**Hand-over after customer visit: two-seat electric air taxi**

The customer runs visitor flights and short hops at large venues. It builds and repairs its own field equipment and wants to build 10 of these a year. It needs an electric, pilotless multirotor that lifts two passengers side by side straight up from a paved yard.

**Flight**
- Payload: two people of 100 kg each.
- Empty mass with batteries: 300 kg.
- Hover: 7 minutes with both aboard.
- Installed motor power: 304 kW, as in their permit application.
- Forward speed: 80 km/h, with the cabin level.
- After the loss of any one lift motor, battery or flight computer it must still land under control.

**Loads**
- Touchdown at 1.2 m/s, fully loaded, without damage.
- Passengers stay held in a 9 g forward stop. Their harness maker puts the shoulder straps' share at 7 kN for both seats.
- Bystanders will lean on the outside, so allow 200 N anywhere on what keeps them from the rotors.

**Ground and size**
- The parking bay is 5.3 m long and 3.6 m wide, with a door 1.9 m high.
- The crew pushes it by hand, in any direction.
- Outdoor use from -5 to 35 °C, with light rain.
- The crew must be able to stop everything on the ground from one control in the cabin.

**What it must fit**
- Their chargers serve 24-cell lithium packs, 88.8 V nominal. One person changes batteries by hand, so no unit may weigh over 15 kg.
- Their stock seats have four M8 threads each, on a 280 x 280 mm square.
- Their passenger screen has a VESA 75 mount.

They have a welding shop and ordinary hand tools, and want to mend knocks themselves.

## Design

**What sizes the craft**

I size for 560 kg loaded: 200 kg of people, about 335 kg of craft and 25 kg of cable. That is 5.5 kN. The governing cases are hover, a lost rear rotor, touchdown and the 9 g strap pull.

**1. Eight rotors in four pairs**

Four single rotors cannot balance once one stops. Eight separate 1350 mm rotors in two rows of four would be 5.4 m long, too long for the bay. So each corner carries two counter-rotating propellers on one axis, at x ±755 and y ±1540 mm.
- At 3,100 rpm a rotor gives an estimated 1,030 N. Eight give 8.2 kN, 1.5 times the weight.
- With one rear rotor out, the other three there give 3 x 1,030 = 3,090 N. Landing needs 2,860 N there, so 8% is spare, before hot air and the mesh.
- The tightest tip gap is at the cabin's corner posts: 737 - 21 - 675 = 41 mm.

**2. A loop round each pair, not an arm**

An arm fixed 780 mm from the rotors' axis would see 2,060 N x 0.78 m = 1.6 kN m. In 40 x 2 tube that is over 700 MPa. Instead, two bent bows form an upright loop, held at both ends and braced to the spine and keel. One motor hangs from the top, the other stands on the bottom, and the propellers face each other inside.

A saddle and cap, 76 mm long, clamp each motor to its bow. Four M8 x 120 bolts pass through both and reach 15 mm into the hub. A dowel clocks the clamp.

**3. Direct drive for lift**

| | Needed | Motor gives |
|---|---|---|
| Hover, 2,520 rpm | 64 N m, rear 67 | 80 N m rated |
| Full thrust, 3,100 rpm | 95 N m | 110 N m peak |

The needed torques are estimates. Landing on seven motors asks more than 80 N m of the rear ones; how long they may give it must come from their maker. A winding of 42 rpm/V reaches 3,730 rpm unloaded at 88.8 V, so no gearbox is needed. Two 6205 bearings, 55 mm apart, lie against shoulders that carry thrust both ways.

**4. Two fans for forward flight**

Tilting the craft would also drive it forward, but the cabin must stay level. Two ducted fans behind the heads give 285 N each. Each takes 18 N m at 5,800 rpm, exactly its motor's rating; the peak is 25 N m. With nothing spare, a heat run at 35 °C must show that the winding lasts, or the motor must grow. Installed power is 8 x 35 + 2 x 12 = 304 kW.

A fan blade pulls 5.3 kN on a neck of 7.6 x 29.8 mm, which is 23 MPa. That is low for cast A356, but the notch at the neck, bending and fatigue must be worked out, and a spin test must follow. The tip gap is 2 mm.

**5. A welded tube frame**

A moulded shell needs large tools for ten craft a year, and the customer's welders could not mend it. I use 6061 tube, TIG welded and left as welded, because a 4.7 m frame needs a very large oven. I allow 110 MPa at seams, where they yield; they break at about 165. Full thrust is estimated to bring 75 MPa. Each flight loads the seams afresh and the rotors shake them, so their fatigue life has to be worked out before release.

Bent tubes are bought soft, in T4. Only the bows are then aged to T6, before welding, so that they bear the motor clamps.

The shoulder straps loop round a 36 x 4 bar across the roll hoop. With a 32 x 4 bar, a 40 x 3 hoop and 25 x 3 stays, their 7 kN would bring about 150 MPa at seams, and harness anchorages may see only 165 / 1.33 = 124 MPa. So the hoop and the links under it are 40 x 5, the stays 25 x 5 and the diagonals 25 x 3. Each is at least 1.3 times as strong in bending, which leaves about 150 / 1.3 = 115 MPa. Two bearers, 280 mm apart, take the seat bolts, and sleeves keep the bolts from crushing them.

**6. Legs that slide in the corner posts**

Each leg has 50 mm of travel, a spring of 33.5 N/mm and a 170 J damper.
- Touchdown at 1.2 m/s brings 403 J, plus 275 J from sinking through the travel: 678 J.
- Four dampers take 680 J and four springs 248 J.

Twin wheels trail 80 mm behind each leg and swivel, so the craft can be pushed any way.

**7. One battery for each lift motor**

A single pack would weigh 94 kg, and one fault would stop everything. Eight modules of 11.8 kg, 88.8 V and 27 Ah each feed one lift motor through its own contactor. Each fan draws on the four modules of its side, at most 60 A from each. A module then gives 430 + 60 = 490 A at worst, within its 500 A.

Two flight boards have separate 12 V converters. Either flies the craft alone and can hold all ten contactors closed. On the ground, the guarded stop button opens the coil feeds, unless a faulty board bridges it: the leg switches that must prevent this are still to come.

**8. Cables outside the blades' reach**

The controllers' sockets stand out through the floor pan's end walls, so motor looms plug in from outside. Looms swing round the corner posts and are tied to the bows' inboard side. Fan looms climb behind the seats.

**How it is made**
- Frame tubes: sawn, notched or bent, with 0.15 mm of root gap at each notch.
- Floor pan, decks and console: laser-cut and folded. The pan's bends stop short of its corners, which are welded above the reliefs.
- Motor clamps, hubs, bells and shafts: milled or turned, with bearing seats cut in few chuckings.
- Duct cowls: spun. Liners: rolled.
- Fairings: vacuum-formed ASA, with wide holes where they must slide as they warm.
- Cases, pads and ribs: sintered nylon, which needs no tools.
- Bought: motor magnets and stators, propellers, controllers, batteries, contactors, dampers, wheels and seats.

**Assembly and service**
1. Weld the frame round the floor pan in a jig, then coat it.
2. Fit controllers, contactor boxes, flight boards, seats and console. Lower in the batteries and fit the decks.
3. Build the legs on the bench, push them up into the posts and pin them with one cross bolt each. Fit the wheels.
4. Build each lift motor with its propeller, then clamp it into its loop.
5. Bolt the finished fans to the roof bar on two dowels and four screws each.
6. Lay the looms; fit fairings and tail blade.

To change a propeller, its lift unit comes off the loop. A battery lifts out by its handle once the deck over it and its two screws, under the floor, are off. Behind the seats, the aft one must come out first.

**Check against the brief**

| Target | Verdict |
|---|---|
| Two people, 200 kg | To be tested: estimated thrust is 1.5 times the weight |
| Empty mass 300 kg | Missed: about 360 kg, and the mesh and brakes add to it. Can you accept that? |
| Hover 7 min | Missed: the rear motors draw about 220 x (67 / 64)^1.5 = 236 A, so 27 Ah last 6.9 min, to an empty battery; 5.1 min with a reserve |
| 304 kW | Met |
| 80 km/h, level | To be tested: 570 N of static thrust, which falls with speed; the drag to set against it has yet to be estimated |
| Landing after one failure | To be tested: 8% spare at the rear, before the mesh takes its part. Air at 35 °C, 6.5% thinner than at 15 °C, can take most of it. Either the rotors can turn faster within 500 A a module, which I must work out, or the craft must get lighter |
| Touchdown 1.2 m/s | To be tested: the legs have the energy if all four touch together; an uneven touchdown is open |
| 9 g stop | To be tested: about 115 MPa at seams, so they bend a little but should hold; harness anchorages may see 124 MPa. The lap belts' share, 17.7 - 7 = 10.7 kN on the seats' mounts and bearers, is not worked out yet |
| 200 N lean | Missed: the mesh that must keep hands from the rotors is still to be worked out. The guard rails bear the lean, with about 90 MPa at the worst place. Thin truss rails across the craft's ends: to be tested |
| Bay and door | Met: 4.7 x 3.2 x 1.65 m, for a bay of 5.3 x 3.6 m and a 1.9 m door |
| Pushed any way | Met: all four pairs of wheels swivel |
| Weather | To be tested |
| Ground stop | Missed: the boards can bridge the button, as they do in flight. Switches on two legs must together cut that bridge on the ground, so that one stuck switch cannot let the button stop the rotors in flight. Their place, their leads and a tripping point that also serves with an empty cabin are still to be worked out |
| 88.8 V, units under 15 kg | Met: 11.8 kg |
| Seats, VESA 75 | Met: M8 bolts on 280 x 280 mm, M4 screws on 75 x 75 mm |

**Weak spots I accept or must settle**
- Hover leaves no reserve. With a quarter held back it lasts 5.1 minutes, less with the mesh's weight, and the flight boards land it before any module falls below that quarter. Would that do? 7 minutes would take 42 Ah modules, their own added weight counted, and at 18.4 kg each they break your 15 kg limit. The power estimate is also hopeful for paired rotors.
- Each motor sits at the middle of one bow. A resonance may lie in the rotors' speed range; a ground run must settle it.
- A touchdown at 2 m/s would leave the frame bent.
- The guards are single rails, not screens, and the fan inlets are open. Mesh must keep hands from both and bear the 200 N lean without reaching the blades; its openings, its frame and its distance from them are still to be worked out. Its weight and lost thrust cut the 8% spare, so the seven-motor trials must be flown with it on.
- Passengers climb over a sill 0.8 m high, so each craft needs a free-standing step of two treads and a handrail, which isn't in the model yet.
- The wheels have no brakes, so the craft must be chocked, and it may roll between touchdown and chocking. Two legs need spring-applied wheel brakes, released by hand for pushing; their shoes, springs and levers must swivel with the wheels, and are still to be worked out.
- There is no parachute, so unmanned trials at full weight must first prove landing on seven lift motors.

The model that follows has no mesh, leg switches or brakes. Carry nobody until all three are in, with the step and the early landing, and the ground run, the fans' heat run and spin test, the seven-motor trials and the table's open tests passed, and the seams' fatigue life worked out.

design.py (build123d, millimetres) builds the pieces and their assembly, and ends with product, the parts list, where each made piece names the folder of its shop programs. Its other words: bodies: what moves as one, the first standing still; joins: how the copies of a body hold; joints: a tree, each at 0 in the pose drawn; stops: copies that meet at the end of a range; rolls: how it runs on the floor; springs: their two ends; cables: drawn only; order: each copy with the way it comes from, and how far; show: about six seconds of the product at work; along: threaded on before the wire is fixed; carries: the load of its use; yearly: how many are made in a year; spec: the ratings, loads, sizes and flows of such a product; drives: what moves each axis; tools: tool points with their payload; balances: it walks, flies, swims or balances. Part 1 of 4:

FILE: design.py
"""Two-seat autonomous air taxi: a welded tube truss with eight lift rotors in four loops and two ducted fans.

x runs to the craft's left, y aft, z up. The origin lies on the floor under the centre of lift.
"""

import itertools
import math
from functools import cache
from typing import NamedTuple

from build123d import *


SIDES = (1, -1)  # left, right
ENDS = (-1, 1)  # front, rear
CORNERS = [(side, end) for end in ENDS for side in SIDES]
UP = (Align.CENTER, Align.CENTER, Align.MIN)
DOWN = (Align.CENTER, Align.CENTER, Align.MAX)
GLUE = 0.05  # bond line
LEAD = 0.5  # lead-in chamfer
M4_CLEAR, M6_CLEAR, M8_CLEAR, TAPPING_CLEAR, TAPPING_PILOT = 4.5, 6.6, 9, 4.8, 3.4  # the last two for a 4.2 screw

# Tube stock: across
MAIN = (40, 2)
POST = (42, 3)
SPINE = (36, 2.5)
RAIL = (32, 1.5)
HOOP_TUBE = (40, 5)
CABIN_RAIL = (32, 3)
HARNESS_BAR = (36, 4)  # with the hoop and its stays it bears the shoulder straps' pull at 9 g, 7 kN, with 115 MPa at the seams
FAN_BAR = (36, 4)
STRUT = (25, 1.5)
PILLAR = (25, 3)
HOOP_STAY = (25, 5)
STAY = (20, 1.5)
LIGHT = (16, 1.5)
LACING = (14, 1.5)
BEARER = (40, 1.5, "box")
SEAT_BEARER = (40, 3, "box")
BOX_CORNER = 4
BEARER_SLEEVE = (16, 3)  # keeps a bolt from crushing its bearer
ROOT_GAP = 0.15  # a notch stands this far off the tube that it is welded to

# Cabin
POST_X, POST_Y, POST_FOOT, POST_TOP = 540, 835, 290, 815
FLOOR_Z, MID_Z, SILL_Z, ROOF_Z = 320, 570, 780, 1305
UPRIGHT_Y = (-150, 380)
DIAGONAL_Y = ((-595, -775), (-170, 10), (360, 180), (595, 775))  # on the mid rail, on the sill
PAN_Z = 332.5  # the top of the bearers
BEARER_Z = PAN_Z - BEARER[0] / 2
FLOOR_BEARER_Y = (-565, -300, 300, 565)
SEAT_BEARER_Y = (-110, 170)
FAN_STUB_X = (285, 120)
HOOP_Y, HOOP_X, HOOP_R, HARNESS_Z = 780, 370, 120, 1055
SPINE_KNEES = ((-1560, 1105), (-620, 1255), (-150, ROOF_Z))
KEEL_KNEE_Z, KEEL_LEVEL_Y, NOSE_TOP = 520, 1220, 806
CENTRE_POST_Y = 1415

# Lift stations
ROTOR_X, ROTOR_Y, LOOP_Z = 755, 1540, 695
LOOP_HALF, LOOP_RISE, LOOP_SHOULDER, LOOP_FLAT = 780, 218, 162, 360
TIGHT_R, SWEEP_R = 90, 900  # the two bend radii of the 40 tube
NOSE_Y = ROTOR_Y + LOOP_HALF
TRUSS_HALF = 76
UPPER_LINK_Z, LOWER_LINK_Z = 735, (525, 645)
GUARD_REACH, GUARD_R, GUARD_DROOP = 760, 520, 3

SKIN = 2
STAND_OFF, SPINE_STAND_OFF = 44, 54  # from a tube's axis to the inside of its fairing
FAIRING_HALF, FAIRING_CROWN, FAIRING_TIP, FAIRING_TAPER = 70, 31, 18, 10  # the tip is so deep, and its edges run off at this angle
FAIRING_FOOT_Z, FAIRING_END_Y, FAIRING_TILT = 590, -130, 15
FAIRING_PADS_Y, FAIRING_HOLES = (-2050, -1150, -380), (10, 5.5, 10)  # the middle screw locates the fairing, and its ends slide under their washers as it warms
FAIRING_WASHER, BAND_W, BAND_T, BAND_RISE = (4.3, 18, 1.5), 7.9, 0.3, 3  # a steel tie holds each pad and rib on its tube
CAP_RIM, CAP_EDGE_R, CAP_DRAFT, CAP_FOOT = -16, 18, 5, 50  # the rim lies inboard of the bow's axis
CAP_TOP = [(-812, 0), (-812, 192), (-360, 251), (-170, 253), (-65, 273), (65, 273), (150, 253), (360, 251), (812, 192), (812, 0)]
CAP_TOP_R = [120, 900, 200, 120, 120, 200, 900, 120]
CAP_HEM = [(-752, 0), (-752, 130), (-300, 182), (-140, 182), (-60, 165), (195, 163), (225, 200), (420, 198), (783, 152), (783, 0)]
CAP_HEM_R = [70, 600, 150, 150, 20, 20, 600, 90]
CAP_PADS, CAP_HOLE = (-450, 130, 300), 5.5  # along the bow
POD_LINE, POD_LINE_R = [(-4, 0), (6, 78), (150, 99), (420, 92), (826, 34), (840, 0)], [56, 300, 1800, 22]  # along, radius
POD_NOSE, POD_RIM, POD_SINK = 440, 7, 22  # nose from the rotor's axis; rim outside the guard's axis; pod's axis behind its rim
POD_RIBS, POD_HOLE = (200, 580), 6.5
DOME_Y, DOME_L, DOME_W, DOME_H, DOME_WALL = 45, 336, 146, 92, 2.5
DOME_SCREWS = [(-66, 0), (66, 0)]
GNSS_Y, GNSS_SCREWS, GNSS_PLUG = 45, [(-28, -12), (28, -12)], (-28, 14)
ROOF_PLATE_T = 3

# Tail blade
BLADE_Y, BLADE_Z, BLADE_SPAN, BLADE_CHORD, BLADE_NOSE, BLADE_SKIN = 2141, 1093, 1390, 165, 10, 1
BLADE_RIB, END_PLATE_T = 70, 4
SHOE_X, SHOE_T, SHOE_SCREW_X, SHOE_SCREWS = 655, 4, 634, (5, 62)
TAIL_STRUTS = ((670, 30), (712, 92))  # foot's x on the brace, head's place along the chord

# Lift motor
MOTOR_DROP = 77  # from the bow's axis to the base
SADDLE_W, SADDLE_R, CLAMP_PITCH, CLAMP_GAP, CLAMP_H, DOWEL_HOLE = 76, 9, 58, 1, 28, 5.98
SPIGOT_R, SPIGOT_H, SADDLE_POCKET, SADDLE_THREAD = 30, 15, 46, 20
BEARING_BOND = 0.012  # H7 seats with retaining compound: a press fit in aluminium would pinch when cold or loosen when hot
MOTOR_BEARING = (25, 52, 15)  # 6205-2RS
MOTOR_BEARING_Z, MOTOR_SEAT = (-12, 43), MOTOR_BEARING[1] / 2 + BEARING_BOND  # each outer ring lies against a shoulder, so that thrust is carried both ways
MOTOR_JOURNAL, BELL_SEAT = MOTOR_BEARING[0] / 2 + 0.005, 12.53  # k5, and a press fit; both ground
STATOR_IN, STATOR_OUT, STATOR_Z, STACK_Z, END_WINDING = 85, 114, 14, (22, 52), 7
AIR_GAP, MAGNET_OUT, MAGNET_Z = 0.7, 121, (20, 54)
BELL_R, BELL_RIM, BELL_FLOOR, BELL_BACK, BELL_BOSS, PROP_FACE = 125, 6, 61, 66, 48, 78
SHAFT_HEAD_R, SHAFT_HEAD_H = 18, 4
HUB_WINDOWS = (66, 30, 24)  # circle, sweep, width
BELL_VENTS = (83, 20, 44)
SPOKES = 6
HUB_THREAD, HUB_WEB, HUB_BOSS, HUB_SHOULDER = 20, (10, 38), 33, 23
TERMINAL_R, TERMINAL_Z = 113, -8
PROP_R, PROP_ROOT, PROP_PITCH, PROP_BOLTS, PROP_CIRCLE, PROP_PLATE_T = 675, 28, 810, 6, 75, 6  # propeller face: 6 x M8 on 75, pilot 25
PROP_ROWS = [(48, 50, 24), (100, 80, 20), (170, 130, 15), (270, 145, 13), (400, 125, 10), (540, 95, 7), (640, 65, 4), (PROP_R, 28, 2)]  # radius, chord, thickness
PROP_PARK = 15
PHASE_D, TIE_W, TIE_T, TIE_SPACER = 24, 7.6, 1.4, 4
TIE_Y = {1: (860, 990, 1118, 1270), -1: (1000, 1118, 1270)}  # on the upper and the lower bow; the loom lies on the bow's inboard side, no nearer to the blades than the tube
LOOM_OFFSET, LINK_TIE_X, FAN_LOOM_X = (MAIN[0] + PHASE_D) / 2 + 0.2, 708, 100
MOTOR_HUB = [(MOTOR_SEAT + LEAD, -SPIGOT_H), (SPIGOT_R - 0.05 - LEAD, -SPIGOT_H), (SPIGOT_R - 0.05, LEAD - SPIGOT_H), (SPIGOT_R - 0.05, 0), (50, 0), (50, HUB_WEB[0]), (88, HUB_WEB[0]),
             (88, STATOR_Z), (STATOR_IN - GLUE, STATOR_Z), (STATOR_IN - GLUE, HUB_WEB[1] - 1), (STATOR_IN - GLUE - 1, HUB_WEB[1]), (HUB_BOSS, HUB_WEB[1]), (HUB_BOSS, 57), (MOTOR_SEAT + LEAD, 57), (MOTOR_SEAT, 57 - LEAD),
             (MOTOR_SEAT, MOTOR_BEARING_Z[1]), (HUB_SHOULDER, MOTOR_BEARING_Z[1]), *[(r, MOTOR_BEARING_Z[0] + MOTOR_BEARING[2]) for r in (HUB_SHOULDER, MOTOR_SEAT)], (MOTOR_SEAT, LEAD - SPIGOT_H)]
MOTOR_BELL = [(MAGNET_OUT + GLUE + LEAD, BELL_RIM), (BELL_R, BELL_RIM), (BELL_R, BELL_BACK - 4), (BELL_R - 4, BELL_BACK), (BELL_BOSS, BELL_BACK), (BELL_BOSS, PROP_FACE),
              (SHAFT_HEAD_R + 0.5, PROP_FACE), (SHAFT_HEAD_R + 0.5, PROP_FACE - SHAFT_HEAD_H), (12.5 + LEAD, PROP_FACE - SHAFT_HEAD_H), (12.5, PROP_FACE - SHAFT_HEAD_H - LEAD),
              (12.5, BELL_FLOOR), (117, BELL_FLOOR), (117, MAGNET_Z[1]), (MAGNET_OUT + GLUE, MAGNET_Z[1]), (MAGNET_OUT + GLUE, BELL_RIM + LEAD)]
MOTOR_THREAD_END = -11  # M25 x 1.5
MOTOR_SHAFT = [(0, -24), (11.5, -24), (12.5, -23), (12.5, MOTOR_THREAD_END + 1), (MOTOR_JOURNAL, MOTOR_THREAD_END + 2), (MOTOR_JOURNAL, BELL_FLOOR), (BELL_SEAT, BELL_FLOOR + 1),
               (BELL_SEAT, PROP_FACE - SHAFT_HEAD_H), (SHAFT_HEAD_R, PROP_FACE - SHAFT_HEAD_H), (SHAFT_HEAD_R, PROP_FACE - 0.5), (12.47, PROP_FACE - 0.5), (12.47, 109), (11.47, 110), (0, 110)]
SPACER_IN, SPACER_OUT = 12.6, 15.5

# Ducted fan
DUCT_X, DUCT_Y, DUCT_Z = 730, 590, 1355
DUCT_BORE, DUCT_R, DUCT_CREST, DUCT_L, COWL_T, LINER_T = 200, 292, 180, 490, 1, 1.2
FRONT_COWL = ([(DUCT_BORE, 0), (218, 0), (DUCT_R, 160), (DUCT_R, DUCT_CREST)], [12, 80])
REAR_COWL = ([(DUCT_BORE, 0), (224, 0), (260, 115), (DUCT_R, 290), (DUCT_R, DUCT_L - DUCT_CREST)], [16, 600, 120])
FLANGE_X, FLANGE_D, FLANGE_T, FLANGE_CIRCLE = 398, 80, 8, 62
BAR_Y = DUCT_Y + DUCT_CREST
FAN_BLADES, TIP_GAP, FAN_HUB_R, FAN_HUB_Z = 8, 2, 57.5, (96, 132)
ROOT_R, ROOT_D, ROOT_NECK, ROOT_L, ROOT_PLAY, PLATFORM_R = 46, 14, 8, 30, 0.2, 62  # a blade pulls 5.3 kN at 5,800 rpm: 23 MPa in its neck
FAN_ROWS = [(52, 25, 52, 12), (95, 66, 41, 6.5), (145, 88, 31, 4.2), (200, 100, 23, 3)]  # radius, chord, angle, thickness
FAN_BEARING = (20, 42, 12)  # 6004-2RS
FAN_BEARING_Z, FAN_SEAT = (144, 314), FAN_BEARING[1] / 2 + BEARING_BOND
FAN_JOURNAL, FAN_SHAFT_END = FAN_BEARING[0] / 2 + 0.005, FAN_BEARING_Z[1] + FAN_BEARING[2]  # k5, ground
END_FLOAT, WAVE_WASHER = 2, (35, 41.5, 0.5)  # the front bearing alone locates the shaft; the rear one slides in its seat against a wave washer
CAN_R, CAN_BORE, CAN_Z, FAN_STACK = 62, 54, (138, 320), (195, 265)
SHIELD_BACK, SHIELD_CIRCLE, CONE_END, SPINNER_TIP = 332, 116, 470, 34
CONE_CIRCLE, CONE_THREAD = 88, 10
VANE_Z, VANE_T = (205, 280), 3
KEY_W, KEY_L, KEY_Z, KEY_FLOOR, KEYWAY_TO = 6, 25, 118, 6.5, 12.8  # DIN 6885 A 6 x 6
RETAINER_T, CAN_THREAD, SPINNER_THREAD = 3, 12, 15
LOOM_TUBE_Z, LOOM_TUBE_X, FAN_SOCKET_L = 297, (55, 310), 35  # from the free room behind the winding to the socket outside the cowl
SOCKET_SCREW = (21.5, 7, -14)  # under its head, on the lug of the socket's clamp
FAN_SPACER = (20.2, 26.6, FAN_BEARING_Z[0] - FAN_HUB_Z[1])
FAN_CAN = [(18, CAN_Z[0]), (CAN_R - 2, CAN_Z[0]), (CAN_R, CAN_Z[0] + 2), (CAN_R, CAN_Z[1]), (CAN_BORE + LEAD, CAN_Z[1]), (CAN_BORE, CAN_Z[1] - LEAD), (CAN_BORE, FAN_STACK[0]),
           (CAN_BORE - 2, FAN_STACK[0]), (CAN_BORE - 2, 156), (FAN_SEAT + LEAD, 156), (FAN_SEAT, 156 - LEAD), (FAN_SEAT, FAN_BEARING_Z[0]), (18, FAN_BEARING_Z[0])]
FAN_SHIELD = [(FAN_SEAT + LEAD, FAN_BEARING_Z[1]), (CAN_BORE - 0.03 - LEAD, FAN_BEARING_Z[1]), (CAN_BORE - 0.03, FAN_BEARING_Z[1] + LEAD), (CAN_BORE - 0.03, CAN_Z[1]), (CAN_R, CAN_Z[1]),
              (CAN_R, SHIELD_BACK), (18, SHIELD_BACK), (18, FAN_SHAFT_END + END_FLOAT), (FAN_SEAT, FAN_SHAFT_END + END_FLOAT), (FAN_SEAT, FAN_BEARING_Z[1] + LEAD)]
FAN_HUB = [(10 + LEAD, FAN_HUB_Z[0]), (FAN_HUB_R, FAN_HUB_Z[0]), (FAN_HUB_R, FAN_HUB_Z[1]), (10 + LEAD, FAN_HUB_Z[1]), (10, FAN_HUB_Z[1] - LEAD), (10, FAN_HUB_Z[0] + LEAD)]
FAN_SHAFT = [(0, 68), (7, 68), (8, 69), (8, 100), (9.48, 100), (9.98, 100.5), (9.98, 143), (FAN_JOURNAL, 144), (FAN_JOURNAL, 156), (12.75, 156), (13.25, 156.5), (13.25, FAN_STACK[1]), (16, FAN_STACK[1]),
             (16, 275), (13.25, 275), (13.25, FAN_BEARING_Z[1]), (FAN_JOURNAL, FAN_BEARING_Z[1]), (FAN_JOURNAL, FAN_SHAFT_END - 0.5), (9.5, FAN_SHAFT_END), (0, FAN_SHAFT_END)]
FAN_THREAD_END = 96  # M16

# With two aboard a landing at 1.5 m/s brings 2.8 g and 100 MPa in the frame's seams, which stay elastic.
WHEEL_R, TYRE_W, RIM_R, TWIN, TRAIL = 124, 76, 52, 68, 80  # tyre 3.00-4
STUDS, STUD_ROWS, STUD_W, STUD_H = 36, range(-48, 49, 16), 12, 3  # diamond tread: the rows lie at these angles round the tyre's section
LEG_TUBE, LEG_FOOT, LEG_TOP, LEG_TRAVEL, STOP_BOLT_Z = (32, 2.5), 118, 438, 50, 400  # at the end of its travel a castor still swings clear under the frame
SLEEVE_R, SLEEVE_Z, NIPPLE_Z, WEB_T = 21, (142, 216), 190, 10
SWIVEL_FLANGE, SWIVEL_FLOAT, COLLAR_R, COLLAR_H, COLLAR_PIN = 2, 0.2, 22, 12, (5, 40)
HUB_HALF, PISTON_H, PISTON_THREAD, PLUG_H = 26, 25, 22, 12
SPRING_WIRE, SPRING_D, SPRING_COILS, SPRING_FREE = 6, 33, 20, 222  # 33.5 N/mm; the damper holds its preload of 400 N, so the leg goes in and comes out without force
DAMPER_D, DAMPER_L, DAMPER_ROD, DAMPER_STUD = 35.4, 130, 10, 20
POST_BORE, BUSH_L, BUSH_FLATS, STOP_BOLT_HOLE = POST[0] / 2 - POST[1], 120, 38, 8.2
BUSH_R, GUIDE_R = POST_BORE - 0.1, 16.25  # both leave play on raw tube
LEG_BUSH = [(GUIDE_R + LEAD, -5), (21, -5), (21, 0), (BUSH_R, 0), (BUSH_R, BUSH_L - 1), (BUSH_R - LEAD, BUSH_L), (GUIDE_R, BUSH_L), (GUIDE_R, LEAD - 5)]
ARM_SLEEVE = [(SLEEVE_R, SLEEVE_Z[1]), (18 + LEAD, SLEEVE_Z[1]), (18, SLEEVE_Z[1] - LEAD), (18, SLEEVE_Z[1] - 15), (16.4, SLEEVE_Z[1] - 15)]
ARM_SLEEVE += [(r, sum(SLEEVE_Z) - z) for r, z in reversed(ARM_SLEEVE)]
LEG_COLLAR = [(16.08, COLLAR_H / 2 - LEAD), (16.08 + LEAD, COLLAR_H / 2), (COLLAR_R - LEAD, COLLAR_H / 2), (COLLAR_R, COLLAR_H / 2 - LEAD)]
LEG_COLLAR += [(r, -z) for r, z in reversed(LEG_COLLAR)]
LEG_PISTON = [(0, -20), (12.54, -20), (13.54, -19), (13.54, 0), (17.65, 0), (17.65, PISTON_H - 1), (16.65, PISTON_H), (0, PISTON_H)]
POST_PLUG = [(0, -PLUG_H), (17.4, -PLUG_H), (17.9, LEAD - PLUG_H), (17.9, 0), (20, 0), (20, 2), (19, 3), (0, 3)]
AXLE_HALF = TWIN + HUB_HALF
AXLE_END, AXLE_THREAD_END, AXLE_R, AXLE_HOLE = AXLE_HALF + 26, AXLE_HALF - 1, 9.98, 20  # M16 at both ends
AXLE = [(0, -AXLE_END), (6.5, -AXLE_END), (8, 1.5 - AXLE_END), (8, 5 - AXLE_HALF), (AXLE_R - LEAD, 5 - AXLE_HALF), (AXLE_R, 5 + LEAD - AXLE_HALF)]
AXLE += [(r, -z) for r, z in reversed(AXLE)]

SHEET, SHEET_R = 1.5, 2
PAN_X, PAN_Y = 520, 805
PAN_TOP = PAN_Z + SHEET
WALL_HIGH, WALL_LOW, WALL_STEP_Y = 545, 490, 400
VENT_Y = (-70, 15, 100, 185, 270)
DECK_SCREW_Y, DECK_SCREW_EDGE, CLINCH_HOLE = 60, 10, 6.4
PLANK, PLANK_Z, PLANK_Y = (163, 2, 46, 56), 535, (-715, -550, -385)  # width, sheet, lip, screw flange; passengers step on these
PANEL, PANEL_Z, PANEL_Y = (268, 1.5, 14, 32), 502, (395, 665)  # they cover the rear bay
BAY_SLOT, DRAINS = (130, 14), [(495, 30), (495, 230), (495, -230), (290, 620), (290, -620)]
CHARGE_Y, CHARGE_Z, HATCH_Z = 604, 435, 470
PACK, PACK_HANDLE = (270, 250, 135), (70, 120, 32)
PACK_X, PACK_Y, PACK_SCREW, PACK_PEG = 139, (414, 672), 100, 80  # four modules under the footwell, and four behind the seats
POWER_X, CHARGE_X, MONITOR_X, POWER_PLUG, SIGNAL_PLUG = 215, 42, 16, 25, 15  # a module's sockets: their places across the craft, and their half lengths
BAY_X = (330, 395, 460)  # fan or converter, lower motor, upper motor
ESC_Y, ESC, ESC_SCREW, ESC_SOCKET_Z, ESC_OUTLET_D, ESC_BUS = 722, (50, 150, 90), 55, 72, 30, 20
BOX_Y, BOX, BOX_WALL, STUD_Z, CONTACTOR_SCREW = 500, (226, 122, 122), 3, 104, 18
FEEDER_Y, FEEDER, FEEDER_SCREW = 255, (170, 80, 40), 70
AVIONICS_Y, AVIONICS, MOUNT_H, MOUNT_XY = 190, (236, 136, 32), 15, (104, 48)
BOARD, BOARD_X, BOARD_HOLE, BOARD_HOLES, BOARD_Z = (100, 80, 1.6), 56, 3.2, (92, 72), 10
POWER_D, TAP_D, CHARGE_D, SIGNAL_D = 12, 7, 8, 5  # leads
TWIN_W = {d: 2 * d for d in (POWER_D, TAP_D)}  # the widths of the flat twin leads
SENSOR_Y = -205

# Seats and fittings. The seats stand on the floor pan: a tall man's crown is at 1290, under the roll hoop, and his shoulders are level with the strap slots
SEAT_X, SEAT_BOLT_X, SEAT_THREAD = 288, 140, 22
SEAT_ROWS = [(-268, 484, -12, 198, 25), (-175, 460, -18, 212, 65), (-80, 425, -16, 216, 105), (40, 392, 6, 216, 125), (140, 440, 48, 216, 120), (205, 545, 64, 216, 115),
             (270, 690, 66, 220, 110), (322, 808, 66, 230, 105), (368, 915, 65, 256, 100), (398, 975, 65, 250, 85), (420, 1025, 68, 160, 50), (438, 1075, 72, 122, 36),
             (452, 1125, 76, 112, 28), (456, 1145, 78, 92, 12)]  # y, z, slope, half width, bolster
SEAT_PAD, STRAP_X, STRAP_W, STRAP_T, STRAP_Z = 34, 70, 50, 2, 985
SHIELD_HALF, SHIELD_Z, SHIELD_T, SHIELD_HOLE = 500, (560, 1010), 3, 7  # wide holes let the pane expand
TAB_W, TAB_REACH, TAB_X, TAB_Z, PANE_WASHER = 30, 48, (-420, -90, 90, 420), 600, (5.3, 15, 1.2)
LIGHT_L, LIGHT_Y, LIGHT_Z, BRACKET_T = 690, 745, 1426, 4
MAST_X, MAST_Y, MAST_L, MAST_LEAN, MAST_TAB_T = -575, -50, 716, 10, 8
CONSOLE_Y, CONSOLE_TOE, CONSOLE_KNEE, CONSOLE_FACE, CONSOLE_SLOPE = -65, -130, 610, 260, 50
CONSOLE_W, CONSOLE_T, CONSOLE_R, CONSOLE_BOLT_X = 116, 6, 12, 35
GRAB_X, GRAB_W, GRAB_DROP = -35, 25, 130
SCREEN_AT, SWITCH_AT, SWITCH_X, VESA = 175, 55, 27, 75  # VESA 75


# ---------------------------------------------------------------- Welded frame

class Member(NamedTuple):
    """A tube's centre line in the craft: its ends and corners, and the bend radius at each corner."""
    stock: tuple
    points: list
    radii: tuple = ()


def tube(stock, *points, radii=()):
    return Member(stock, [Vector(p) for p in points], tuple(radii))


def flipped(member, x=1, y=1):
    return member._replace(points=[Vector(p.X * x, p.Y * y, p.Z) for p in member.points])


def both_sides(*members):
    return [flipped(m, side) for m in members for side in SIDES]


def four_corners(*members):
    """Members given at the rear left, at every corner."""
    return [flipped(m, side, end) for m in members for side, end in CORNERS]


def on(member, **place):
    """The point of a member's centre line at that x, y or z."""
    (axis, value), = place.items()
    k = "xyz".index(axis)
    for a, b in zip(member.points, member.points[1:]):
        p, q = tuple(a)[k], tuple(b)[k]
        if p != q and min(p, q) <= value <= max(p, q):
            return a + (b - a) * ((value - p) / (q - p))


def bow(way):
    line = ((-LOOP_HALF, 0), (-LOOP_HALF, LOOP_SHOULDER), (-LOOP_FLAT, LOOP_RISE), (LOOP_FLAT, LOOP_RISE), (LOOP_HALF, LOOP_SHOULDER), (LOOP_HALF, 0))
    return tube(MAIN, *[(ROTOR_X, ROTOR_Y + s, LOOP_Z + way * h) for s, h in line], radii=(TIGHT_R, SWEEP_R, SWEEP_R, TIGHT_R))


def cross(stock, y, z, half=POST_X):
    return tube(stock, (-half, y, z), (half, y, z))


def rail(z):
    return tube(CABIN_RAIL, (POST_X, -POST_Y, z), (POST_X, POST_Y, z))


def truss_rail(z):
    return tube(LIGHT, (0, NOSE_Y, z), (ROTOR_X, NOSE_Y, z))


TOP_BOW, LOW_BOW = bow(1), bow(-1)
LOOP_ROOT_Y = ROTOR_Y - LOOP_HALF
TRUSS_TOP, TRUSS_LOW = LOOP_Z + TRUSS_HALF, LOOP_Z - TRUSS_HALF
GUARD_OUT = Vector(GUARD_REACH, 0, 0).rotate(Axis.Y, GUARD_DROOP)
GUARD_ENDS = [Vector(ROTOR_X, y, LOOP_Z) for y in (LOOP_ROOT_Y, NOSE_Y)]
GUARD = tube(RAIL, GUARD_ENDS[0], GUARD_ENDS[0] + GUARD_OUT, GUARD_ENDS[1] + GUARD_OUT, GUARD_ENDS[1], radii=(GUARD_R, GUARD_R))
KEEL = tube(MAIN, (0, NOSE_Y, NOSE_TOP), (0, NOSE_Y, KEEL_KNEE_Z), (0, KEEL_LEVEL_Y, FLOOR_Z), (0, POST_Y, FLOOR_Z), radii=(TIGHT_R, SWEEP_R))
UPPER_LINK = tube(HOOP_TUBE, (POST_X, POST_Y, UPPER_LINK_Z), (ROTOR_X, LOOP_ROOT_Y, UPPER_LINK_Z))
LOWER_LINK = tube(MAIN, (POST_X, POST_Y, LOWER_LINK_Z[0]), (ROTOR_X, LOOP_ROOT_Y, LOWER_LINK_Z[1]))
HOOP_FOOT = on(UPPER_LINK, y=HOOP_Y)
HOOP = tube(HOOP_TUBE, HOOP_FOOT, (HOOP_X, HOOP_Y, ROOF_Z), (-HOOP_X, HOOP_Y, ROOF_Z), (-HOOP_FOOT.X, HOOP_Y, UPPER_LINK_Z), radii=(HOOP_R, HOOP_R))
FRONT_SPINE = tube(SPINE, (0, -NOSE_Y, TRUSS_TOP), *[(0, y, z) for y, z in SPINE_KNEES], (0, HOOP_Y, ROOF_Z), radii=[SWEEP_R] * len(SPINE_KNEES))
REAR_SPINE = tube(SPINE, (0, NOSE_Y, TRUSS_TOP), (0, HOOP_Y, ROOF_Z))
DASH_STRUT = tube(STRUT, on(FRONT_SPINE, y=-790), (170, -POST_Y, SILL_Z))
ROOF_STAY = tube(STRUT, (0, 230, ROOF_Z), (270, HOOP_Y, ROOF_Z))
ROOF_STUB = tube(STRUT, (0, 170, ROOF_Z), (85, 170, ROOF_Z))
FRONT_BOW = flipped(TOP_BOW, y=-1)
REAR_LONG_BRACE = tube(RAIL, on(REAR_SPINE, y=1050), on(TOP_BOW, y=ROTOR_Y + 660))
KEEL_STAYS = [tube(STAY, on(KEEL, y=y), on(LOW_BOW, y=ROTOR_Y - s)) for y, s in ((1090, 100), (890, 160))]
SHOE_Z = BLADE_Z - BLADE_NOSE - BLADE_SKIN - SHOE_T
TAIL_STRUT = [tube(LIGHT, on(REAR_LONG_BRACE, x=x), (SHOE_X, BLADE_Y + y, SHOE_Z)) for x, y in TAIL_STRUTS]


def handed(name, *members):
    """A tube whose notches make it left- or right-handed is two pieces."""
    return {f"{name} left": list(members), f"{name} right": [flipped(m, -1) for m in members]}


def cornered(name, member):
    """The same at both ends of the craft: the rear left tube also fits at the front right."""
    return handed(name, member, flipped(member, -1, -1))


# Each tube is notched to fit the tubes above it in this table that it meets.
FRAME = {
    "Post": four_corners(tube(POST, (POST_X, POST_Y, POST_FOOT), (POST_X, POST_Y, POST_TOP))),
    "Cross tube": [cross(MAIN, end * POST_Y, z) for z in (FLOOR_Z, SILL_Z) for end in ENDS],
    "Rail": both_sides(rail(FLOOR_Z), rail(SILL_Z)),
    "Mid rail": both_sides(rail(MID_Z)),
    "Floor bearer": [cross(BEARER, y, BEARER_Z) for y in FLOOR_BEARER_Y],
    "Seat bearer": [cross(SEAT_BEARER, y, BEARER_Z) for y in SEAT_BEARER_Y],
    "Upright": both_sides(*[tube(PILLAR, (POST_X, y, FLOOR_Z), (POST_X, y, MID_Z)) for y in UPRIGHT_Y]),
    "Side diagonal": both_sides(*[tube(STRUT, (POST_X, a, MID_Z), (POST_X, b, SILL_Z)) for a, b in DIAGONAL_Y]),
    "Front diagonal": both_sides(tube(STAY, (POST_X, -205, FLOOR_Z), (POST_X, -745, MID_Z))),
    "Rear diagonal": both_sides(tube(STAY, (POST_X, 425, FLOOR_Z), (POST_X, POST_Y, 468))),
    "Bow": four_corners(TOP_BOW, LOW_BOW),
    "Upper link": four_corners(UPPER_LINK),
    "Lower link": four_corners(LOWER_LINK),
    "Roll hoop": [HOOP],
    "Keel": [flipped(KEEL, y=end) for end in ENDS],
    "Front spine": [FRONT_SPINE],
    "Rear spine": [REAR_SPINE],
    "Front centre post": [tube(STAY, (0, -CENTRE_POST_Y, on(KEEL, y=CENTRE_POST_Y).Z), on(FRONT_SPINE, y=-CENTRE_POST_Y))],
    "Rear centre post": [tube(STAY, on(KEEL, y=CENTRE_POST_Y), on(REAR_SPINE, y=CENTRE_POST_Y))],
    "Harness bar": [cross(HARNESS_BAR, HOOP_Y, HARNESS_Z, on(HOOP, z=HARNESS_Z).X)],
    "Hoop diagonal": both_sides(tube(PILLAR, (265, HOOP_Y, HARNESS_Z), on(HOOP, z=840))),
    "Hoop stay": both_sides(tube(HOOP_STAY, (150, HOOP_Y, HARNESS_Z), (50, HOOP_Y, ROOF_Z))),
    "Roof stay": both_sides(ROOF_STAY),
    "Roof stub": both_sides(ROOF_STUB),
    **handed("Dash strut", DASH_STRUT),
    **handed("Canopy stay", tube(STAY, on(ROOF_STUB, x=60), on(DASH_STRUT, z=1020))),
    "Fan bar": [cross(FAN_BAR, BAR_Y, DUCT_Z, FLANGE_X)],
    "Fan bar stub": both_sides(*[tube(PILLAR, (x, HOOP_Y, ROOF_Z), (x, BAR_Y, DUCT_Z)) for x in FAN_STUB_X]),
    **handed("Front short brace", tube(RAIL, on(FRONT_SPINE, y=-1330), on(FRONT_BOW, y=-ROTOR_Y - 75))),
    **handed("Front long brace", tube(RAIL, on(FRONT_SPINE, y=-880), on(FRONT_BOW, y=-ROTOR_Y - 660))),
    **handed("Rear long brace", REAR_LONG_BRACE),
    **handed("Rear short brace", tube(RAIL, on(REAR_SPINE, y=1470), on(TOP_BOW, y=ROTOR_Y - 75))),
    **cornered("Keel brace", tube(RAIL, on(KEEL, y=1380), on(LOW_BOW, y=ROTOR_Y + 85))),
    "Outer keel stay": four_corners(KEEL_STAYS[0]),
    "Inner keel stay": four_corners(KEEL_STAYS[1]),
    "Truss rail": four_corners(truss_rail(TRUSS_LOW), truss_rail(TRUSS_TOP)),
    "Truss lacing": four_corners(*[tube(LACING, (a, NOSE_Y, TRUSS_LOW), (b, NOSE_Y, TRUSS_TOP)) for a, b in ((50, 362), (ROTOR_X - 50, ROTOR_X - 362))]),
    "Guard": [m._replace(points=m.points[::side * end]) for m, (side, end) in zip(four_corners(GUARD), CORNERS)],
    "Guard gusset": four_corners(*[tube(LACING, end - Vector(0, 0, 58), end + GUARD_OUT.normalized() * 125) for end in GUARD_ENDS]),
    **handed("Front tail strut", TAIL_STRUT[0]),
    **handed("Rear tail strut", TAIL_STRUT[1]),
}
MITRED = [name for name in FRAME if "tail strut" in name]  # their heads are cut level


class Hole(NamedTuple):
    """A hole or notch: its middle, its axis, its size and its length."""
    at: Vector
    along: Vector
    d: float
    length: float


def hole(at, along, d, length):
    return Hole(Vector(at), Vector(along).normalized(), d, length)


SLEEVES_X = [side * x for side in SIDES for x in (CONSOLE_BOLT_X, SEAT_X - SEAT_BOLT_X, SEAT_X + SEAT_BOLT_X)]

# Holes, where they lie in the first copy of each tube
FRAME_HOLES = {
    "Post": [hole((POST_X, -POST_Y, STOP_BOLT_Z), (1, 0, 0), STOP_BOLT_HOLE, POST[0] + 4)],
    "Seat bearer": [hole((x, SEAT_BEARER_Y[0], BEARER_Z), (0, 0, -1), BEARER_SLEEVE[0] + 0.2, SEAT_BEARER[0] + 6) for x in SLEEVES_X],
    "Bow": [hole((ROTOR_X, -ROTOR_Y, LOOP_Z + LOOP_RISE + 19), (0, 0, -1), 6.2, 10)],
}


def nearest(a, b, c, d):
    """The closest points of the straights a to b and c to d."""
    u, v, clip = b - a, d - c, lambda t: min(max(t, 0), 1)
    skew = u.dot(u) * v.dot(v) - u.dot(v) ** 2
    s = clip((u.dot(v) * v.dot(a - c) - v.dot(v) * u.dot(a - c)) / skew) if skew > 1 else 0
    t = clip((a + u * s - c).dot(v) / v.dot(v))
    return a + u * clip((c + v * t - a).dot(u) / u.dot(u)), c + v * t


@cache
def legs(name, number):
    """A tube's straights, with a box round each."""
    points = FRAME[name][number].points
    return [(a, b, [min(pair) - 20 for pair in zip(a, b)], [max(pair) + 20 for pair in zip(a, b)]) for a, b in zip(points, points[1:])]


def buried(member, mate, node, chord):
    """Whether two tubes that end at one node part from each other while still inside the tube that they stand on."""
    u, v = [(m.points[1] - node if (m.points[0] - node).length < 1 else m.points[-2] - node).normalized() for m in (member, mate)]
    crotch = (u * mate.stock[0] + v * member.stock[0]) / 2 / u.cross(v).length
    return crotch.cross(chord.along).length < chord.d / 2


@cache
def meetings(name, number=0):
    """The copies that this tube is welded to, each with the notch that a hole saw cuts for it."""
    member, found = FRAME[name][number], []
    for other in list(FRAME)[:list(FRAME).index(name)]:
        for k, mate in enumerate(FRAME[other]):
            for (a, b, low, high), (c, d, lower, higher) in itertools.product(legs(name, number), legs(other, k)):
                if not all(p < s and r < q for p, q, r, s in zip(low, high, lower, higher)):
                    continue
                here, node = nearest(a, b, c, d)
                along = (d - c).normalized()
                chords = [notch for _, notch in found if (notch.at - node).length < 1 and notch.along.cross(along).length > 0.01]
                crossing = "brace" in name and "brace" in other and 1 < (here - node).length < RAIL[0]  # the upper is let into the lower
                low_set = "bearer" in name and other == "Rail" and (here - node).length < RAIL[0] / 2  # a bearer's axis lies under the rail's
                if crossing or low_set or (here - node).length < 0.1 and not (chords and buried(member, mate, node, chords[0])):
                    length = (member.stock[0] + mate.stock[0]) / along.cross((b - a).normalized()).length + 10
                    found.append((f"{other}-{k + 1}", Hole(node, along, mate.stock[0] + 2 * ROOT_GAP, round(length))))
    return found


@cache
def own_plane(name, number=0):
    """Where a tube's own coordinates lie: x along its first straight; y toward its first bend, or else across its first notch."""
    points = FRAME[name][number].points
    along = (points[1] - points[0]).normalized()
    if len(points) > 2:
        return Plane(points[0], along, along.cross(points[2] - points[1]))
    axes = [notch.along for _, notch in meetings(name, number)] or [Vector(0, 1, 0)]
    slanted = [axis * math.copysign(1, axis.dot(along)) for axis in axes if abs(axis.dot(along)) > 1e-3]
    up = (slanted or axes)[0]
    return Plane(points[0], along, up - along * up.dot(along))


def own_way(plane, way):
    return Vector(way.dot(plane.x_dir), way.dot(plane.y_dir), way.dot(plane.z_dir))


def own_line(name):
    return [own_plane(name).to_local_coords(p) for p in FRAME[name][0].points]


def own_holes(name, number=0):
    plane, once = own_plane(name, number), {}
    for h in [notch for _, notch in meetings(name, number)] + FRAME_HOLES.get(name, []):
        once.setdefault((h.d, *(round(v) for v in h.at), *(round(abs(v), 2) for v in h.along)), h)
    return [h._replace(at=plane.to_local_coords(h.at), along=own_way(plane, h.along)) for h in once.values()]


def tube_section(stock):
    with BuildSketch() as section:
        for size, mode in ((stock[0], Mode.ADD), (stock[0] - 2 * stock[1], Mode.SUBTRACT)):
            if "box" in stock:
                RectangleRounded(size, size, BOX_CORNER - (stock[0] - size) / 2, mode=mode)
            else:
                Circle(size / 2, mode=mode)
    return section.sketch


def frame_tube(name):
    """A tube of the frame: swept along its centre line, then notched and drilled."""
    member, line = FRAME[name][0], own_line(name)
    with BuildPart() as part:
        section = Plane.YZ.rotated((37 * ("box" not in member.stock), 0, 0)) * tube_section(member.stock)
        if member.radii:
            with BuildLine() as path:
                FilletPolyline(*line, radius=member.radii)
            sweep(section, path.wire())
        elif name in MITRED:
            extrude(section, amount=line[1].X + member.stock[0])
            split(bisect_by=Plane(line[1], z_dir=own_way(own_plane(name), Vector(0, 0, -1))))
        else:
            extrude(section, amount=line[1].X)
        for h in own_holes(name):
            with Locations(Plane(h.at, z_dir=h.along)):
                Cylinder(h.d / 2, h.length, rotation=(0, 0, 23), mode=Mode.SUBTRACT)
    return part.part


def frame_copies(name, piece):
    return [own_plane(name, k).location * piece for k in range(len(FRAME[name]))]


def make_post():
    return frame_tube("Post")


def make_cross_tube():
    return frame_tube("Cross tube")


def make_rail():
    return frame_tube("Rail")


def make_mid_rail():
    return frame_tube("Mid rail")


def make_floor_bearer():
    return frame_tube("Floor bearer")


def make_seat_bearer():
    return frame_tube("Seat bearer")


def make_upright():
    return frame_tube("Upright")


def make_side_diagonal():
    return frame_tube("Side diagonal")


def make_front_diagonal():
    return frame_tube("Front diagonal")


def make_rear_diagonal():
    return frame_tube("Rear diagonal")


def make_bow():
    return frame_tube("Bow")


def make_upper_link():
    return frame_tube("Upper link")


def make_lower_link():
    return frame_tube("Lower link")


def make_roll_hoop():
    return frame_tube("Roll hoop")


def make_keel():
    return frame_tube("Keel")


def make_front_spine():
    return frame_tube("Front spine")


def make_rear_spine():
    return frame_tube("Rear spine")


def make_front_centre_post():
    return frame_tube("Front centre post")


def make_rear_centre_post():
    return frame_tube("Rear centre post")


def make_harness_bar():
    return frame_tube("Harness bar")


def make_hoop_diagonal():
    return frame_tube("Hoop diagonal")


def make_hoop_stay():
    return frame_tube("Hoop stay")


def make_roof_stay():
    return frame_tube("Roof stay")


def make_roof_stub():
    return frame_tube("Roof stub")


def make_dash_strut_left():
    return frame_tube("Dash strut left")


def make_dash_strut_right():
    return frame_tube("Dash strut right")


def make_canopy_stay_left():
    return frame_tube("Canopy stay left")


def make_canopy_stay_right():
    return frame_tube("Canopy stay right")


def make_fan_bar():
    return frame_tube("Fan bar")


def make_fan_bar_stub():
    return frame_tube("Fan bar stub")


def make_front_short_brace_left():
    return frame_tube("Front short brace left")


def make_front_short_brace_right():
    return frame_tube("Front short brace right")


def make_front_long_brace_left():
    return frame_tube("Front long brace left")


def make_front_long_brace_right():
    return frame_tube("Front long brace right")


def make_rear_long_brace_left():
    return frame_tube("Rear long brace left")


def make_rear_long_brace_right():
    return frame_tube("Rear long brace right")


def make_rear_short_brace_left():
    return frame_tube("Rear short brace left")


def make_rear_short_brace_right():
    return frame_tube("Rear short brace right")


def make_keel_brace_left():
    return frame_tube("Keel brace left")


def make_keel_brace_right():
    return frame_tube("Keel brace right")


def make_outer_keel_stay():
    return frame_tube("Outer keel stay")


def make_inner_keel_stay():
    return frame_tube("Inner keel stay")


def make_truss_rail():
    return frame_tube("Truss rail")


def make_truss_lacing():
    return frame_tube("Truss lacing")


def make_guard():
    return frame_tube("Guard")


def make_guard_gusset():
    return frame_tube("Guard gusset")


def make_front_tail_strut_left():
    return frame_tube("Front tail strut left")


def make_front_tail_strut_right():
    return frame_tube("Front tail strut right")


def make_rear_tail_strut_left():
    return frame_tube("Rear tail strut left")


def make_rear_tail_strut_right():
    return frame_tube("Rear tail strut right")


# ---------------------------------------------------------------- Fairings and tail

def outline(points, radii=(), plane=Plane.XY):
    """A closed outline through the points; radii round the corners between the first and the last."""
    with BuildSketch(plane) as sketch:
        with BuildLine():
            if radii:
                FilletPolyline(*points, radius=radii)
            else:
                Polyline(*points)
            Line(points[-1], points[0])
        make_face()
    return sketch.sketch


def half_section(points, radii=()):
    return outline(points, radii, Plane.XZ)


FAIRING_PLACE = Pos(0, -NOSE_Y - SPINE_STAND_OFF - SKIN, FAIRING_FOOT_Z) * Rot(FAIRING_TILT, 0, 0)
FAIRING_PLANE = Plane(FAIRING_PLACE)
FAIRING_L = round(FAIRING_PLANE.to_local_coords(on(FRONT_SPINE, y=FAIRING_END_Y) + Vector(0, 0, SPINE_STAND_OFF)).Y)


def fairing_line():
    """The spine's centre line in the fairing's own coordinates, run on past both its ends."""
    corners = [(0, -NOSE_Y, FAIRING_FOOT_Z - 100), *FRONT_SPINE.points[:-1]]
    corners[-1] += (corners[-1] - corners[-2]).normalized() * 120
    with BuildLine() as line:
        FilletPolyline(*[FAIRING_PLANE.to_local_coords(Vector(p)) for p in corners], radius=(30, 2400, 2400))
    return line.wire()


def fairing_body(wall, half=FAIRING_HALF + 8):
    """All that lies under the fairing's inside, or with wall under its outside: a flat crown and two facets at 45 degrees."""
    line = fairing_line()
    top, crown = SPINE_STAND_OFF + wall, FAIRING_CROWN + wall * math.tan(math.radians(22.5))
    across = Plane(line @ 0, (1, 0, 0), line % 0)
    section = outline([(-half, half - crown - top), (-crown, -top), (crown, -top), (half, half - crown - top)], [14 + wall] * 2, across)
    with BuildPart() as part:
        sweep(section, line)
    return part.part


def fairing_tip_line():
    """Seen from the side, the line along which the tip is cut back, which narrows it."""
    start, along = Vector(0, FAIRING_TIP, 0), Vector(0, 0, 1).rotate(Axis.X, -FAIRING_TILT - FAIRING_TAPER)
    return start - along * 20, start + along * 138


SPINE_PAD_PLACES = [Plane(on(FRONT_SPINE, y=y), along, Vector(1, 0, 0).cross(along)).location for y in FAIRING_PADS_Y for along in [on(FRONT_SPINE, y=y + 1) - on(FRONT_SPINE, y=y)]]
FAIRING_FIXINGS = [FAIRING_PLACE.inverse() * place * Pos(0, 0, SPINE_STAND_OFF + SKIN) for place in SPINE_PAD_PLACES]


def make_spine_fairing():
    low, high = fairing_tip_line()
    with BuildPart() as part:
        add(fairing_body(SKIN))
        add(fairing_body(0, FAIRING_HALF + 12), mode=Mode.SUBTRACT)
        Box(2 * FAIRING_HALF, FAIRING_L, 800, align=(Align.CENTER, Align.MIN, Align.MIN), mode=Mode.INTERSECT)
        extrude(outline([(low.Y, low.Z), (high.Y + 10, low.Z), (high.Y, high.Z)], plane=Plane.YZ), amount=2 * FAIRING_HALF, both=True, mode=Mode.SUBTRACT)
        for place, d in zip(FAIRING_FIXINGS, FAIRING_HOLES):
            with Locations(place):
                Cylinder(d / 2, 4 * SKIN, mode=Mode.SUBTRACT)
    return part.part


CAP_DEPTH = STAND_OFF + SKIN - CAP_RIM


def cap_body(wall, side=1, below=0):
    """The dish that a loop cap is cut from, on its rim; with wall, its inside. x runs aft on the left and forward on the right, y up from the loop's middle."""
    inset = wall / math.cos(math.radians(CAP_DRAFT)) - below * math.tan(math.radians(CAP_DRAFT))
    with BuildPart() as part:
        with BuildSketch(Plane.XY.offset(-below)):
            add(outline([(side * s, h) for s, h in CAP_TOP][::-side], CAP_TOP_R[::-side]))
            offset(amount=-inset, kind=Kind.INTERSECTION)
        extrude(amount=CAP_DEPTH - wall + below, taper=CAP_DRAFT)
        fillet(part.edges().group_by(Axis.Z)[-1].sort_by(Axis.Y)[1:], CAP_EDGE_R - wall)
    return part.part


def cap_fixings(side):
    return [(side * s, on(TOP_BOW, y=ROTOR_Y + s).Z - LOOP_Z, CAP_DEPTH) for s in CAP_PADS]


def loop_cap(side):
    """Screwed on, since it covers the upper motor's bolts."""
    with BuildPart() as part:
        add(cap_body(0, side))
        add(cap_body(SKIN, side, below=1), mode=Mode.SUBTRACT)
        split(bisect_by=Plane((0, CAP_FOOT, 0), z_dir=(0, 1, 0)))
        extrude(outline([(side * s, h) for s, h in CAP_HEM], CAP_HEM_R), amount=2 * CAP_DEPTH, both=True, mode=Mode.SUBTRACT)
        with Locations(*cap_fixings(side)):
            Cylinder(CAP_HOLE / 2, 4 * SKIN, mode=Mode.SUBTRACT)
    return part.part


def make_loop_cap_left():
    return loop_cap(1)


def make_loop_cap_right():
    return loop_cap(-1)


def fairing_pad(stock, high):
    """A saddle between a tube, which runs along x, and the fairing over it."""
    with BuildPart() as part:
        extrude(outline([(-20, 14), (-20, 24), (-10, high), (10, high), (20, 24), (20, 14)], plane=Plane.YZ), amount=20, both=True)
        Cylinder(stock[0] / 2 + GLUE, 50, rotation=(0, 90, 0), mode=Mode.SUBTRACT)
        with Locations((0, 0, high)):
            Cylinder(TAPPING_PILOT / 2, 17, align=DOWN, mode=Mode.SUBTRACT)
    return part.part


def band(stock, play=0):
    """A band pulled tight round a tube that runs along x, and through the pad on top of it; with play, its slot."""
    inside = stock[0] - (0 if play else 0.2)
    with BuildPart() as part:
        with BuildSketch(Plane.YZ), Locations((0, BAND_RISE / 2)):
            SlotCenterToCenter(BAND_RISE, inside + 2 * (BAND_T + play), rotation=90)
            SlotCenterToCenter(BAND_RISE, inside, rotation=90, mode=Mode.SUBTRACT)
        extrude(amount=BAND_W / 2 + play, both=True)
    return part.part


def band_clamp(stock):
    with BuildPart() as part:
        add(band(stock))
        with Locations((0, 0, -stock[0] / 2)):
            Box(BAND_W + 1.5, 9, 3, align=DOWN)
    return part.part


def make_cap_pad():
    return fairing_pad(MAIN, STAND_OFF)


def make_spine_pad():
    with BuildPart() as part:
        add(fairing_pad(SPINE, SPINE_STAND_OFF))
        add(band(SPINE, 1.2), mode=Mode.SUBTRACT)
    return part.part


def pod_body(wall):
    """The outer part of a teardrop, its rim on z = 0 and its nose at the origin; with wall, its inside."""
    with BuildLine() as line:
        FilletPolyline(*POD_LINE, radius=POD_LINE_R)
        if wall:
            offset(amount=wall, side=Side.RIGHT, closed=False)
    flank = line.wire()
    with BuildPart() as part:
        with BuildSketch(Plane.XY.offset(-POD_SINK)):
            with BuildLine():
                add(flank)
                Polyline(flank @ 1, ((flank @ 1).X, -10), ((flank @ 0).X, -10), flank @ 0)
            make_face()
            split(bisect_by=Plane((0, 0, 0), z_dir=(0, 1, 0)))
        revolve(axis=Axis((0, 0, -POD_SINK), (1, 0, 0)), revolution_arc=180)
        split(bisect_by=Plane.XY.offset(-2 * wall))
    return part.part


def pod_fixing(station):
    """The place of a screw on the pod's crest."""
    a, b = next((Vector(x, 0, r), Vector(u, 0, s)) for (x, r), (u, s) in zip(POD_LINE, POD_LINE[1:]) if x < station < u)
    return Plane(a + (b - a) * ((station - a.X) / (b - a).X) - Vector(0, 0, POD_SINK), b - a, (b - a).cross(Vector(0, 1, 0))).location


POD_FIXINGS = [pod_fixing(station) for station in POD_RIBS]


def make_pod():
    with BuildPart() as part:
        add(pod_body(0))
        add(pod_body(SKIN), mode=Mode.SUBTRACT)
        with Locations(*POD_FIXINGS):
            Cylinder(POD_HOLE / 2, 4 * SKIN, mode=Mode.SUBTRACT)
    return part.part

def pod_rib(station):
    """Holds a pod on its guard."""
    slot = band(RAIL, 1.2)
    with BuildPart() as part:
        with Locations((station, 0, 0)):
            Box(20, 50, 100, align=UP)
        add(pod_body(SKIN + GLUE), mode=Mode.INTERSECT)
        with Locations((station, 0, -POD_RIM)):
            Cylinder(RAIL[0] / 2 + GLUE, 30, rotation=(0, 90, 0), mode=Mode.SUBTRACT)
            add(slot, mode=Mode.SUBTRACT)
        with Locations(pod_fixing(station)):
            Cylinder(TAPPING_PILOT / 2, 17, align=DOWN, mode=Mode.SUBTRACT)
    return part.part


def make_pod_nose_rib():
    return pod_rib(POD_RIBS[0])


def make_pod_tail_rib():
    return pod_rib(POD_RIBS[1])


def dome_body(wall):
    rows = ((0, 1, 1, 0), (0.35, 0.96, 0.98, 5), (0.7, 0.82, 0.86, 22), (0.9, 0.62, 0.66, 40), (1, 0.4, 0.42, 52))  # height, length, width, shift aft
    with BuildPart() as part:
        for high, long, wide, aft in rows:
            with BuildSketch(Plane((0, aft, high * (DOME_H - wall)))):
                Ellipse(DOME_L / 2 * long - wall * (1 + high), DOME_W / 2 * wide - wall, rotation=90)
        loft()
    return part.part


def make_roof_dome():
    with BuildPart() as part:
        add(dome_body(0))
        add(dome_body(DOME_WALL), mode=Mode.SUBTRACT)
        with Locations(*DOME_SCREWS):
            Cylinder(5.5, 16, align=UP)
            Cylinder(TAPPING_PILOT / 2, 14, align=UP, mode=Mode.SUBTRACT)
    return part.part


def make_roof_plate():
    with BuildPart() as part:
        with BuildSketch():
            SlotOverall(DOME_L - 50, DOME_W + 2, rotation=90)
            with Locations(*DOME_SCREWS):
                Circle(TAPPING_CLEAR / 2, mode=Mode.SUBTRACT)
            with Locations((0, GNSS_Y)), Locations(*GNSS_SCREWS):
                Circle(M4_CLEAR / 2, mode=Mode.SUBTRACT)
            with Locations((0, GNSS_Y)), Locations(GNSS_PLUG):
                Circle(5, mode=Mode.SUBTRACT)
        extrude(amount=ROOF_PLATE_T)
    return part.part


BLADE_SEAM = 0.4
BLADE_FALL = 2 * math.degrees(math.atan((BLADE_NOSE - BLADE_SEAM / 2) / BLADE_CHORD))


def blade_section(radius, chord, plane):
    """A round nose about the origin, a level underside and a back that falls to the trailing edge."""
    back = Vector(1, 0).rotate(Axis.Z, -BLADE_FALL)
    crest = back.rotate(Axis.Z, 90) * radius
    with BuildSketch(plane) as sketch:
        with BuildLine():
            ThreePointArc(crest, (-radius, 0), (0, -radius))
            Polyline((0, -radius), (chord, -radius), crest + back * chord, crest)
        make_face()
    return sketch.sketch


def make_tail_blade():
    with BuildPart() as part:
        extrude(blade_section(BLADE_NOSE + BLADE_SKIN, BLADE_CHORD, Plane.YZ), amount=BLADE_SPAN / 2, both=True)
        extrude(blade_section(BLADE_NOSE, BLADE_CHORD + 1, Plane.YZ), amount=BLADE_SPAN / 2, both=True, mode=Mode.SUBTRACT)
        with Locations(*[(side * SHOE_SCREW_X, y, -BLADE_NOSE) for side in SIDES for y in SHOE_SCREWS]):
            Cylinder(TAPPING_CLEAR / 2, 4, mode=Mode.SUBTRACT)
    return part.part


def end_plate(side):
    """An end plate with the rib that is bonded into the blade."""
    with BuildPart() as part:
        with BuildSketch(Plane.YZ) as plate:
            Polygon((-20, 68), (-14, -14), (95, -40), (140, -112), (175, -112), (205, 68), align=None)
            fillet(plate.vertices(), 8)
        extrude(amount=END_PLATE_T, dir=(side, 0, 0))
        extrude(blade_section(BLADE_NOSE - 0.2, 110, Plane.YZ), amount=BLADE_RIB, dir=(-side, 0, 0))
        with Locations(*[(side * (SHOE_SCREW_X - BLADE_SPAN / 2), y, 0) for y in SHOE_SCREWS]):
            Cylinder(TAPPING_PILOT / 2, 30, mode=Mode.SUBTRACT)
        with Locations((-side * BLADE_RIB, 34, -2)):
            Box(2 * BLADE_RIB - 8, 38, 10, mode=Mode.SUBTRACT)
    return part.part


def make_end_plate_left():
    return end_plate(1)


def make_end_plate_right():
    return end_plate(-1)


def make_tail_shoe():
    with BuildPart() as part:
        with BuildSketch():
            with Locations((-8, 53)):
                RectangleRounded(46, 124, 8)
            with Locations(*[(SHOE_SCREW_X - SHOE_X, y) for y in SHOE_SCREWS]):
                Circle(TAPPING_CLEAR / 2, mode=Mode.SUBTRACT)
        extrude(amount=SHOE_T / 2, both=True)
    return part.part


WEB_PLANE = Plane(KEEL_STAYS[1].points[0], KEEL_STAYS[1].points[1] - KEEL_STAYS[1].points[0], (KEEL_STAYS[1].points[1] - KEEL_STAYS[1].points[0]).cross(Vector(0, 1, 0)))
KEEL_WEB = [WEB_PLANE.to_local_coords(on(KEEL_STAYS[k], x=x)) + Vector(0, (STAY[0] / 2 + ROOT_GAP) * (2 * k - 1)) for k, x in ((1, 70), (1, 500), (0, 500), (0, 70))]


def make_keel_web():
    with BuildPart() as part:
        with BuildSketch() as plate:
            Polygon(*[(p.X, p.Y) for p in KEEL_WEB], align=None)
            fillet(plate.vertices(), 6)
        extrude(amount=SHEET / 2, both=True)
    return part.part


# ---------------------------------------------------------------- Standard parts

def screw(d, length, head, head_d, head_h):
    """Origin under the head; the shank points down."""
    tip = min(0.12 * d, 0.6)
    shank = [(0, -length), (0.1 * d, -length), (d / 2, 0.8 * d - length)] if head == "pan" else [(0, -length), (d / 2 - tip, -length), (d / 2, tip - length)]
    crown = {"cap": [(0.5, 0.9), (0.45, 1)], "button": [(0.5, 0.15), (0.45, 0.4), (0.35, 0.75), (0.2, 1)], "pan": [(0.5, 0.58), (0.33, 1)]}[head]
    with BuildPart() as part:
        revolve(half_section([*shank, (d / 2, 0), (head_d / 2, 0), *[(head_d * r, head_h * z) for r, z in crown], (0, head_h)]))
        with BuildSketch(Plane.XY.offset(head_h)):
            if head == "pan":
                Rectangle(d, d / 5)
                Rectangle(d / 5, d)
            else:
                RegularPolygon(d * (0.44 if head == "cap" else 0.33), 6)
        extrude(amount=-0.55 * head_h, mode=Mode.SUBTRACT)
    return part.part


def cap_screw(d, length):
    """ISO 4762"""
    return screw(d, length, "cap", {4: 7, 6: 10, 8: 13}[d], d)


def button_screw(d, length):
    """ISO 7380"""
    return screw(d, length, "button", {4: 7.6, 5: 9.5, 6: 10.5, 8: 14}[d], 0.55 * d)


def tapping_screw(d, length):
    return screw(d, length, "pan", 1.9 * d, 0.83 * d)


def hexagon_bolt(length):
    """ISO 4017 M8"""
    with BuildPart() as part:
        with BuildSketch():
            RegularPolygon(6.5, 6, major_radius=False)
        extrude(amount=5.3)
        revolve(half_section([(0, 0), (6.4, 0), (7.7, 0.9), (7.7, 4.4), (6.4, 5.3), (0, 5.3)]), mode=Mode.INTERSECT)
        revolve(half_section([(0, -length), (3.4, -length), (4, 0.6 - length), (4, 0), (0, 0)]))
    return part.part


def lock_nut(d):
    """ISO 7040"""
    flats, hexagon, high = {5: (8, 4.7, 6.2), 8: (13, 6.8, 9.2), 16: (24, 14.8, 19.6)}[d]
    with BuildPart() as part:
        with BuildSketch():
            RegularPolygon(flats / 2, 6, major_radius=False)
        extrude(amount=hexagon)
        with Locations((0, 0, hexagon)):
            Cone(0.47 * flats, 0.4 * flats, high - hexagon, align=UP)
        Cylinder(d / 2, high, align=UP, mode=Mode.SUBTRACT)
    return part.part


def ring(bore, outside, high):
    with BuildPart() as part:
        Cylinder(outside / 2, high, align=UP)
        Cylinder(bore / 2, high, align=UP, mode=Mode.SUBTRACT)
    return part.part


def inner_ring(bearing):
    return ring(bearing[0], bearing[0] + 7, bearing[2])


def outer_ring(bearing):
    return ring(bearing[0] + 7.6, bearing[1], bearing[2])


def make_dowel():
    with BuildPart() as part:
        Cylinder(3, 12, align=UP)
        chamfer(part.edges().filter_by(GeomType.CIRCLE), 0.6)
    return part.part
